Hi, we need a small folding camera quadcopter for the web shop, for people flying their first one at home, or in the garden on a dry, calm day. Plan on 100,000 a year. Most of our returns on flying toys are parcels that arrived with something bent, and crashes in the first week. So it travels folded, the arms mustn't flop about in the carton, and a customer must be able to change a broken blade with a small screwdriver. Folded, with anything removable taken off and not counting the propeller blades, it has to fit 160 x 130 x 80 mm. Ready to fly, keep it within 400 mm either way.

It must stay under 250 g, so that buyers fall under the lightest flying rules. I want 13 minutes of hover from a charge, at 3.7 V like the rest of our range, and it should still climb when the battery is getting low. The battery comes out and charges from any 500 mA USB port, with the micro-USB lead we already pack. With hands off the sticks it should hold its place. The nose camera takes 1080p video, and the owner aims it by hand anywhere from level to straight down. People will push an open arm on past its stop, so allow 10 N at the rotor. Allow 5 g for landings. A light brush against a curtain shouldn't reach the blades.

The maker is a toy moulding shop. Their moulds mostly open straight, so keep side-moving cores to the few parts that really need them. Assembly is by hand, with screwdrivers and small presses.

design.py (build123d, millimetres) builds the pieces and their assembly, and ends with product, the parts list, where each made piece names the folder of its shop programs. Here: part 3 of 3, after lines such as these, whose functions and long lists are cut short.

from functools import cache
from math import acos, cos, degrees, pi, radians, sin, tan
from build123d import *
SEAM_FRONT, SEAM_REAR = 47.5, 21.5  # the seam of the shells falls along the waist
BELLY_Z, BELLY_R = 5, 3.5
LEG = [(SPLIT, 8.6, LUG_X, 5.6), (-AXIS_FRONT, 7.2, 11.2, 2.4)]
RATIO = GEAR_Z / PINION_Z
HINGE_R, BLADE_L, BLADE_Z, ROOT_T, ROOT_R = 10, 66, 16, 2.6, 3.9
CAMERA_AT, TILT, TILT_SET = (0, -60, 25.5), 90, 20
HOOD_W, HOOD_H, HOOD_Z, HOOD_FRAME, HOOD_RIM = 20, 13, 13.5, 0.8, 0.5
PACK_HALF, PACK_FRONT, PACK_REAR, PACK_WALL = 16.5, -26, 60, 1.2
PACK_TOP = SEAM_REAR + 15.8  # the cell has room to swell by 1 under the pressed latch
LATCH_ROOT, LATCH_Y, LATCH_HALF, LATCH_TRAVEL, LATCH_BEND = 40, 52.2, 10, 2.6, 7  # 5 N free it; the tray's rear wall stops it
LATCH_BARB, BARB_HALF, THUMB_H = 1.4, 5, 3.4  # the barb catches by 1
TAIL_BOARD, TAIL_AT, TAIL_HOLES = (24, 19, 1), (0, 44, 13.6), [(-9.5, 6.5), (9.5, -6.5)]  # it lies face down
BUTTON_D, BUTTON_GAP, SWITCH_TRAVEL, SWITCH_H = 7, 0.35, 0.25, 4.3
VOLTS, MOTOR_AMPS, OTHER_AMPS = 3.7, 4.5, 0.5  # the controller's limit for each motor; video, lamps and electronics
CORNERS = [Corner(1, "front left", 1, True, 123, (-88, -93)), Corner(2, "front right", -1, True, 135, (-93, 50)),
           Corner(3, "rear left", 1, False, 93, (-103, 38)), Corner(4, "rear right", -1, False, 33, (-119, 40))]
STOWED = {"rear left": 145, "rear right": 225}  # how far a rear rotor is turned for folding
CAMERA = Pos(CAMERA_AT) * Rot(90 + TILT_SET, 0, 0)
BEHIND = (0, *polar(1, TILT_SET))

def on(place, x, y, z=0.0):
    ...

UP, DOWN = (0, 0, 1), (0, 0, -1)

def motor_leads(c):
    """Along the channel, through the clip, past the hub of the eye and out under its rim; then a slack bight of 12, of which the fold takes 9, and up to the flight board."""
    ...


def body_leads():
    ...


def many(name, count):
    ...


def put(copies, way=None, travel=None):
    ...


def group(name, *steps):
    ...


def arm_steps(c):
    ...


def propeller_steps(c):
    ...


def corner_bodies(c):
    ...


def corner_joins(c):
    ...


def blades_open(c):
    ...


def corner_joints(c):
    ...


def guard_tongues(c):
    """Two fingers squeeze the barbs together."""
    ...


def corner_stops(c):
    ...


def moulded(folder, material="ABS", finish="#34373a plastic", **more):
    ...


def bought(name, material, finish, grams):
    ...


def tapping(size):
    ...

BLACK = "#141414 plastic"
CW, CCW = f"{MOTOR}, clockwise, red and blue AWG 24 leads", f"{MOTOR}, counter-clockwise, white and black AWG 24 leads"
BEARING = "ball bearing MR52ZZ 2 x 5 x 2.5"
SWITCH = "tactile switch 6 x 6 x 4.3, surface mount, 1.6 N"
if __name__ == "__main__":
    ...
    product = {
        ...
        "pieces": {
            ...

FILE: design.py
            "Hub": moulded("hub", "ABS", BLACK),
            "Hub cap": moulded("hub_cap", "ABS", BLACK),
            "Blade A": moulded("blade_a", "PP", "#1e1e20 plastic"),
            "Blade B": moulded("blade_b", "PP", "#1e1e20 plastic"),
            "Camera front": moulded("camera_front", "ABS", "#1e1e20 plastic"),
            "Camera back": moulded("camera_back", "ABS", "#1e1e20 plastic"),
            "Camera cheek": moulded("camera_cheek", "ABS", "#1e1e20 plastic"),
            "Power button": moulded("power_button"),
            "Battery bay": moulded("battery_bay", "ABS", BLACK),
            "Battery tray": moulded("battery_tray"),
            "Battery lid": moulded("battery_lid"),
            "Flight board": {"folder": "flight_board", "material": "FR4", "finish": "green"},
            "Nose board": {"folder": "nose_board", "material": "FR4", "finish": "green"},
            "Tail board": {"folder": "tail_board", "material": "FR4", "finish": "green"},
            "Battery board": {"folder": "battery_board", "material": "FR4", "finish": "green"},
            "Charger board": {"folder": "charger_board", "material": "FR4", "finish": "green"},
            "Barometer foam": {"folder": "barometer_foam", "material": "foam", "finish": "black foam"},
            "Barometer cover": {"folder": "barometer_cover", "material": "foam", "finish": "black foam"},
            "Motor pad": {"folder": "motor_pad", "material": "rubber", "finish": "black rubber"},
            "Camera pad": {"folder": "motor_pad", "material": "rubber", "finish": "black rubber"},
            "Cell foam": {"folder": "cell_foam", "material": "foam", "finish": "black foam"},
            "Motor can": bought(CW, "steel, nickel plated", "nickel", 6.2),
            "Motor shaft": bought(CW, "stainless steel", "steel", 0.2),
            "Reverse motor can": bought(CCW, "steel, nickel plated", "nickel", 6.2),
            "Reverse motor shaft": bought(CCW, "stainless steel", "steel", 0.2),
            "Bearing outer ring": bought(BEARING, "bearing steel", "steel", 0.14),
            "Bearing inner ring": bought(BEARING, "bearing steel", "steel", 0.06),
            "Thrust shim": bought("shim washer 2 x 3 x 0.2, from a set of 0.1, 0.2 and 0.3", "steel", "steel", 0.006),
            "Friction ring": {"bought": "ORING 3x1", "finish": "black rubber"},
            "Cell": bought("lithium polymer pouch cell 103065, 3.7 V, 1800 mAh, 15 C, with tabs and a 10k thermistor", "foil pouch, lithium polymer", "silver foil", 41),
            "Battery socket": bought("battery blade socket, 2 poles, 20 A, with funnelled slots", "PA6, brass contacts", BLACK, 0.7),
            "Battery plug": bought("battery blade plug, 2 poles, 20 A", "PA6, brass contacts", BLACK, 0.7),
            "Motor connector": bought("BT2.0 keyed connector, 2 poles, 9 A, 15 A peak, header with plug", "PA6, brass contacts", "white plastic", 0.4),
            "Video connector": bought("JST SH connector, 4 poles, header with plug", "PA6, brass contacts", "white plastic", 0.1),
            "Nose connector": bought("JST SH connector, 2 poles, header with plug", "PA6, brass contacts", "white plastic", 0.07),
            "Tail connector": bought("JST SH connector, 3 poles, header with plug", "PA6, brass contacts", "white plastic", 0.08),
            "Switch body": bought(SWITCH, "PA6", BLACK, 0.22),
            "Switch plunger": bought(SWITCH, "acetal", "grey plastic", 0.03),
            "Nose camera": bought("camera module 1080p with lens and flat cable, 3.3 V 0.3 W", "FR4, PC, glass", "black glass", 1.6),
            "Downward camera": bought("optical flow camera module with flat cable, 3.3 V 0.1 W", "FR4, PC, glass", "black glass", 0.6),
            "Video module": bought("Wi-Fi video transmitter module 2.4 GHz, two cameras, 3.7 V 1 W", "FR4", "green", 3.8),
            "Shell screw": tapping("1.7x6"),
            **{f"{use} screw": tapping("1.4x4") for use in ("Video", "Tail", "Flight board", "Battery", "Charger")},
            **{f"{use} screw": tapping("1.4x5") for use in ("Cover", "Leg", "Hub", "Blade", "Camera", "Cheek", "Bay")},
        },
        "bodies": {
            "frame": ["Lower shell-1"],
            **{name: copies for c in CORNERS for name, copies in corner_bodies(c).items()},
            "camera": ["Camera front-1", "Camera back-1", "Nose camera-1", "Camera pad-1", *many("Camera screw", 2), *many("Friction ring", 2)],
            "battery": ["Battery tray-1", "Battery lid-1", "Cell-1", "Cell foam-1", "Battery board-1", "Battery socket-1", *many("Battery screw", 2), "Charger board-1", *many("Charger screw", 2)],
            "button": ["Power button-1"],
            "plunger": ["Switch plunger-1"],
        },
        "joins": [
            *[join for c in CORNERS for join in corner_joins(c)],
            *[[f"{name} connector-1", "Flight board-1", "solder"] for name in ("Video", "Nose", "Tail")],  # only the headers are soldered
            ["Switch body-1", "Tail board-1", "solder"], ["Battery socket-1", "Battery board-1", "solder"], ["Cell-1", "Battery board-1", "solder"],
            ["Downward camera-1", "Lower shell-1", "glue"],
            ["Barometer foam-1", "Flight board-1", "glue"], ["Barometer cover-1", "Barometer foam-1", "glue"], ["Camera pad-1", "Nose camera-1", "glue"],  # by their own adhesive
            ["Cell foam-1", "Cell-1", "glue"], ["Cell-1", "Battery tray-1", "glue"],  # by adhesive tape
            ["Battery lid-1", "Battery tray-1", "snap"],
        ],
        "joints": [
            *[joint for c in CORNERS for joint in corner_joints(c)],
            {"name": "camera tilt", "type": "hinge", "on": "frame", "moves": "camera", "at": CAMERA_AT, "axis": [1, 0, 0], "range": [-TILT_SET, TILT - TILT_SET],
             "holds_by": ["Friction ring-1", "Camera cheek-1"]},
            {"name": "battery", "type": "slide", "on": "frame", "moves": "battery", "at": [0, PACK_REAR, SEAM_REAR], "axis": [0, 1, 0], "range": [0, PACK_REAR - PACK_FRONT],
             "comes_out": True, "after": {"battery latch": LATCH_BEND}, "holds_by": ["Battery lid-1", "Top shell-1"]},
            {"name": "power button", "type": "slide", "on": "frame", "moves": "button", "at": [*TAIL_AT[:2], BELLY_Z], "axis": UP, "range": [0, BUTTON_GAP + SWITCH_TRAVEL]},
            {"name": "switch", "type": "slide", "on": "frame", "moves": "plunger", "at": TAIL_AT, "axis": UP, "range": [0, SWITCH_TRAVEL]},
        ],
        "followers": [{"joint": "switch", "between": ["Switch plunger-1", "Power button-1"], "toward": -1}],
        "limbs": [*[limb for c in CORNERS for limb in guard_tongues(c)],
                  {"name": "battery latch", "of": "Battery lid-1", "box": [[-LATCH_HALF - 0.5, LATCH_ROOT, PACK_TOP - 2], [LATCH_HALF + 0.5, PACK_REAR + 1, PACK_TOP + THUMB_H + 1]],
                   "at": [0, LATCH_ROOT, PACK_TOP - PACK_WALL / 2], "axis": [-1, 0, 0], "range": [0, LATCH_BEND]}],
        "stops": [
            *[stop for c in CORNERS for stop in corner_stops(c)],
            *[{"joint": "camera tilt", "at": at, "between": ["Camera front-1", "Camera cheek-1"]} for at in (-TILT_SET, TILT - TILT_SET)],
            {"joint": "battery", "at": 0, "between": ["Battery tray-1", "Battery plug-1"]},
            {"joint": "power button", "at": 0, "between": ["Power button-1", "Lower shell-1"]},
            {"joint": "power button", "at": BUTTON_GAP + SWITCH_TRAVEL, "between": ["Power button-1", "Switch plunger-1"]},
            {"joint": "switch", "at": SWITCH_TRAVEL, "between": ["Switch plunger-1", "Switch body-1"]},
        ],
        "bends": [[f"Detent spring-{1 if c.front else 2}", c.arm_copy] for c in CORNERS],
        "couples": [{"follows": f"{c.name} motor", "drive": f"{c.name} rotor", "ratio": -c.turn * RATIO, "between": c.copies("Pinion", "Crown gear")} for c in CORNERS],
        # A motor of 0.23 ohm gives 0.65 mN m an ampere; the gear passes 90 % of it. Hover takes 7.3 mN m at 4550 rpm, and 2.2 A a motor.
        # With 35 milliohm in the pack and 48 in each motor's leads, plug, switch and shunt, full throttle lifts 1.8 times the weight on a full cell (3.8 A a motor),
        # 1.5 times at 3.7 V and 1.35 times at 3.5 V. The peak is a rotor that is suddenly blocked: 11 A, for the 2 ms until the controller has read its shunt.
        "drives": [{"joint": f"{c.name} rotor", "by": c.motor_copies, "rated": 0.01, "peak": 0.039, "speed": 34000} for c in CORNERS],
        "tools": [{"on": "Nose camera-1", "at": on(CAMERA, 0, 0, HOOD_Z), "payload_kg": 0}],
        "balances": True,
        # Rails: VBAT, 3.7 V from the cell through the battery board's 25 A fuse, its protection (which trips at 25 A or more) and the blade connector,
        # 7 A in hover, 16 A at full throttle and 18.5 A at most, in two AWG 18 leads;
        # +3V, from the flight board's regulator, 60 mA, for controller, receiver, inertial sensor and barometer;
        # USB, 5 V 0.45 A into the pack when it is out, to the charger board, which gives the battery board 4.2 V through two leads and reads the cell's thermistor through two more.
        # Motors: from VBAT, switched by MOSFETs Q1 to Q4, through connectors J2 to J5 and two AWG 24 leads in each arm; red or white is plus.
        # The controller reads each motor's current on a shunt (R31 to R34), holds it to 4.5 A, and stops all four if one stays there for 0.3 s.
        # Video module: 0.3 A from VBAT through Q6, and a serial line, four leads from J6; both cameras hang on it by flat cables.
        # Nose lamps: Q5, two leads from J7. Tail lamps (Q7) and power switch: three leads from J8. Receiver and video module have a wire aerial each.
        # There is no brake, encoder or stop button: the controller cuts the MOSFETs, whose gates are pulled low.
        "cables": [*[cable for c in CORNERS for cable in motor_leads(c)], *body_leads()],

        "order": [
            put("Lower shell-1"),
            group("camera", put("Camera front-1"), put("Nose camera-1", BEHIND, 20), put("Camera pad-1", BEHIND, 10),
                  put("Camera back-1", BEHIND, 10), put(many("Camera screw", 2), BEHIND, 15),
                  put("Friction ring-1", (1, 0, 0), 5), put("Friction ring-2", (-1, 0, 0), 5), put("Camera cheek-1", (1, 0, 0), 8), put("Camera cheek-2", (-1, 0, 0), 8)),
            put("@camera", DOWN, 40), put(many("Cheek screw", 4), UP, 15),
            put("Power button-1", UP, 45),
            group("tail board", put("Tail board-1"), put(["Switch body-1", "Switch plunger-1"], DOWN, 5)),
            put("@tail board", UP, 40), put(many("Tail screw", 2), UP, 40),
            put(["Video module-1", "Downward camera-1", "Nose board-1", "Light lens-1"], UP, 45), put(many("Video screw", 2), UP, 45),
            *[step for c in CORNERS[::-1] for step in arm_steps(c)],
            put(many("Detent spring", 2), UP, 35),
            group("bay", put("Battery bay-1"), put("Battery plug-1", DOWN, 15)),
            put("@bay", UP, 40), put(many("Bay screw", 2), UP, 35),
            group("flight board", put("Flight board-1"),
                  put([*many("Motor connector", 4), "Video connector-1", "Nose connector-1", "Tail connector-1", "Barometer foam-1"], UP, 10), put("Barometer cover-1", UP, 10)),
            put("@flight board", UP, 25), put(many("Flight board screw", 4), UP, 25),
            put("Top shell-1", UP, 45), put(many("Shell screw", 6), DOWN, 20),
            *[step for c in CORNERS for step in propeller_steps(c)],
            group("battery board", put("Battery board-1"), put("Battery socket-1", UP, 8)),
            group("battery", put("Battery tray-1"), put("@battery board", UP, 15), put(many("Battery screw", 2), UP, 15), put("Cell-1", UP, 15),
                  {"put": ["Charger board-1"], "path": [[0, 1, 0], [0, 0, 15]]}, put(many("Charger screw", 2), UP, 15), put("Cell foam-1", UP, 6), put("Battery lid-1", UP, 10)),
            put("@battery", (0, 1, 0), 90),
            put(many("Guard", 4), DOWN, 12),
        ],
        "show": [
            {"move": {f"{name} rotor": angle for name, angle in STOWED.items()}, "seconds": 0.4},
            {"move": {f"{c.name} fold": 45 for c in CORNERS}, "seconds": 0.8},
            {"move": {f"{c.name} fold": 0 for c in CORNERS}, "seconds": 0.8},
            {"move": {"camera tilt": 50, **{name: angle for c in CORNERS for name, angle in blades_open(c).items()}}, "seconds": 0.9},
            {"light": True, "seconds": 0.2},
            {"move": {"camera tilt": -TILT_SET}, "seconds": 0.5},
            {"move": {f"{c.name} rotor": 1440 for c in CORNERS}, "seconds": 3, "steady": True},
        ],
        # Loads: a hand that pushes an arm on past its stop, a landing at 5 g, and the pull of a blade at full speed.
        "spec": {"size": [355, None, 70], "grams": 215, "volts": VOLTS, "watts": 28, "run_hours": 0.22,
                 "loads": [{"joint": "front left fold", "newtons": 10}, {"joint": "rear left fold", "newtons": 10},
                           {"on": "Leg-1", "newtons": 4, "way": UP, "at": CORNERS[0].point(LEG[1][1] + 2, 0, LEG[1][0])},
                           {"on": "Hub-1", "newtons": 20, "way": CORNERS[0].hub.x_axis.direction, "at": on(CORNERS[0].hub, HINGE_R, 0, BLADE_Z)}]},
    }
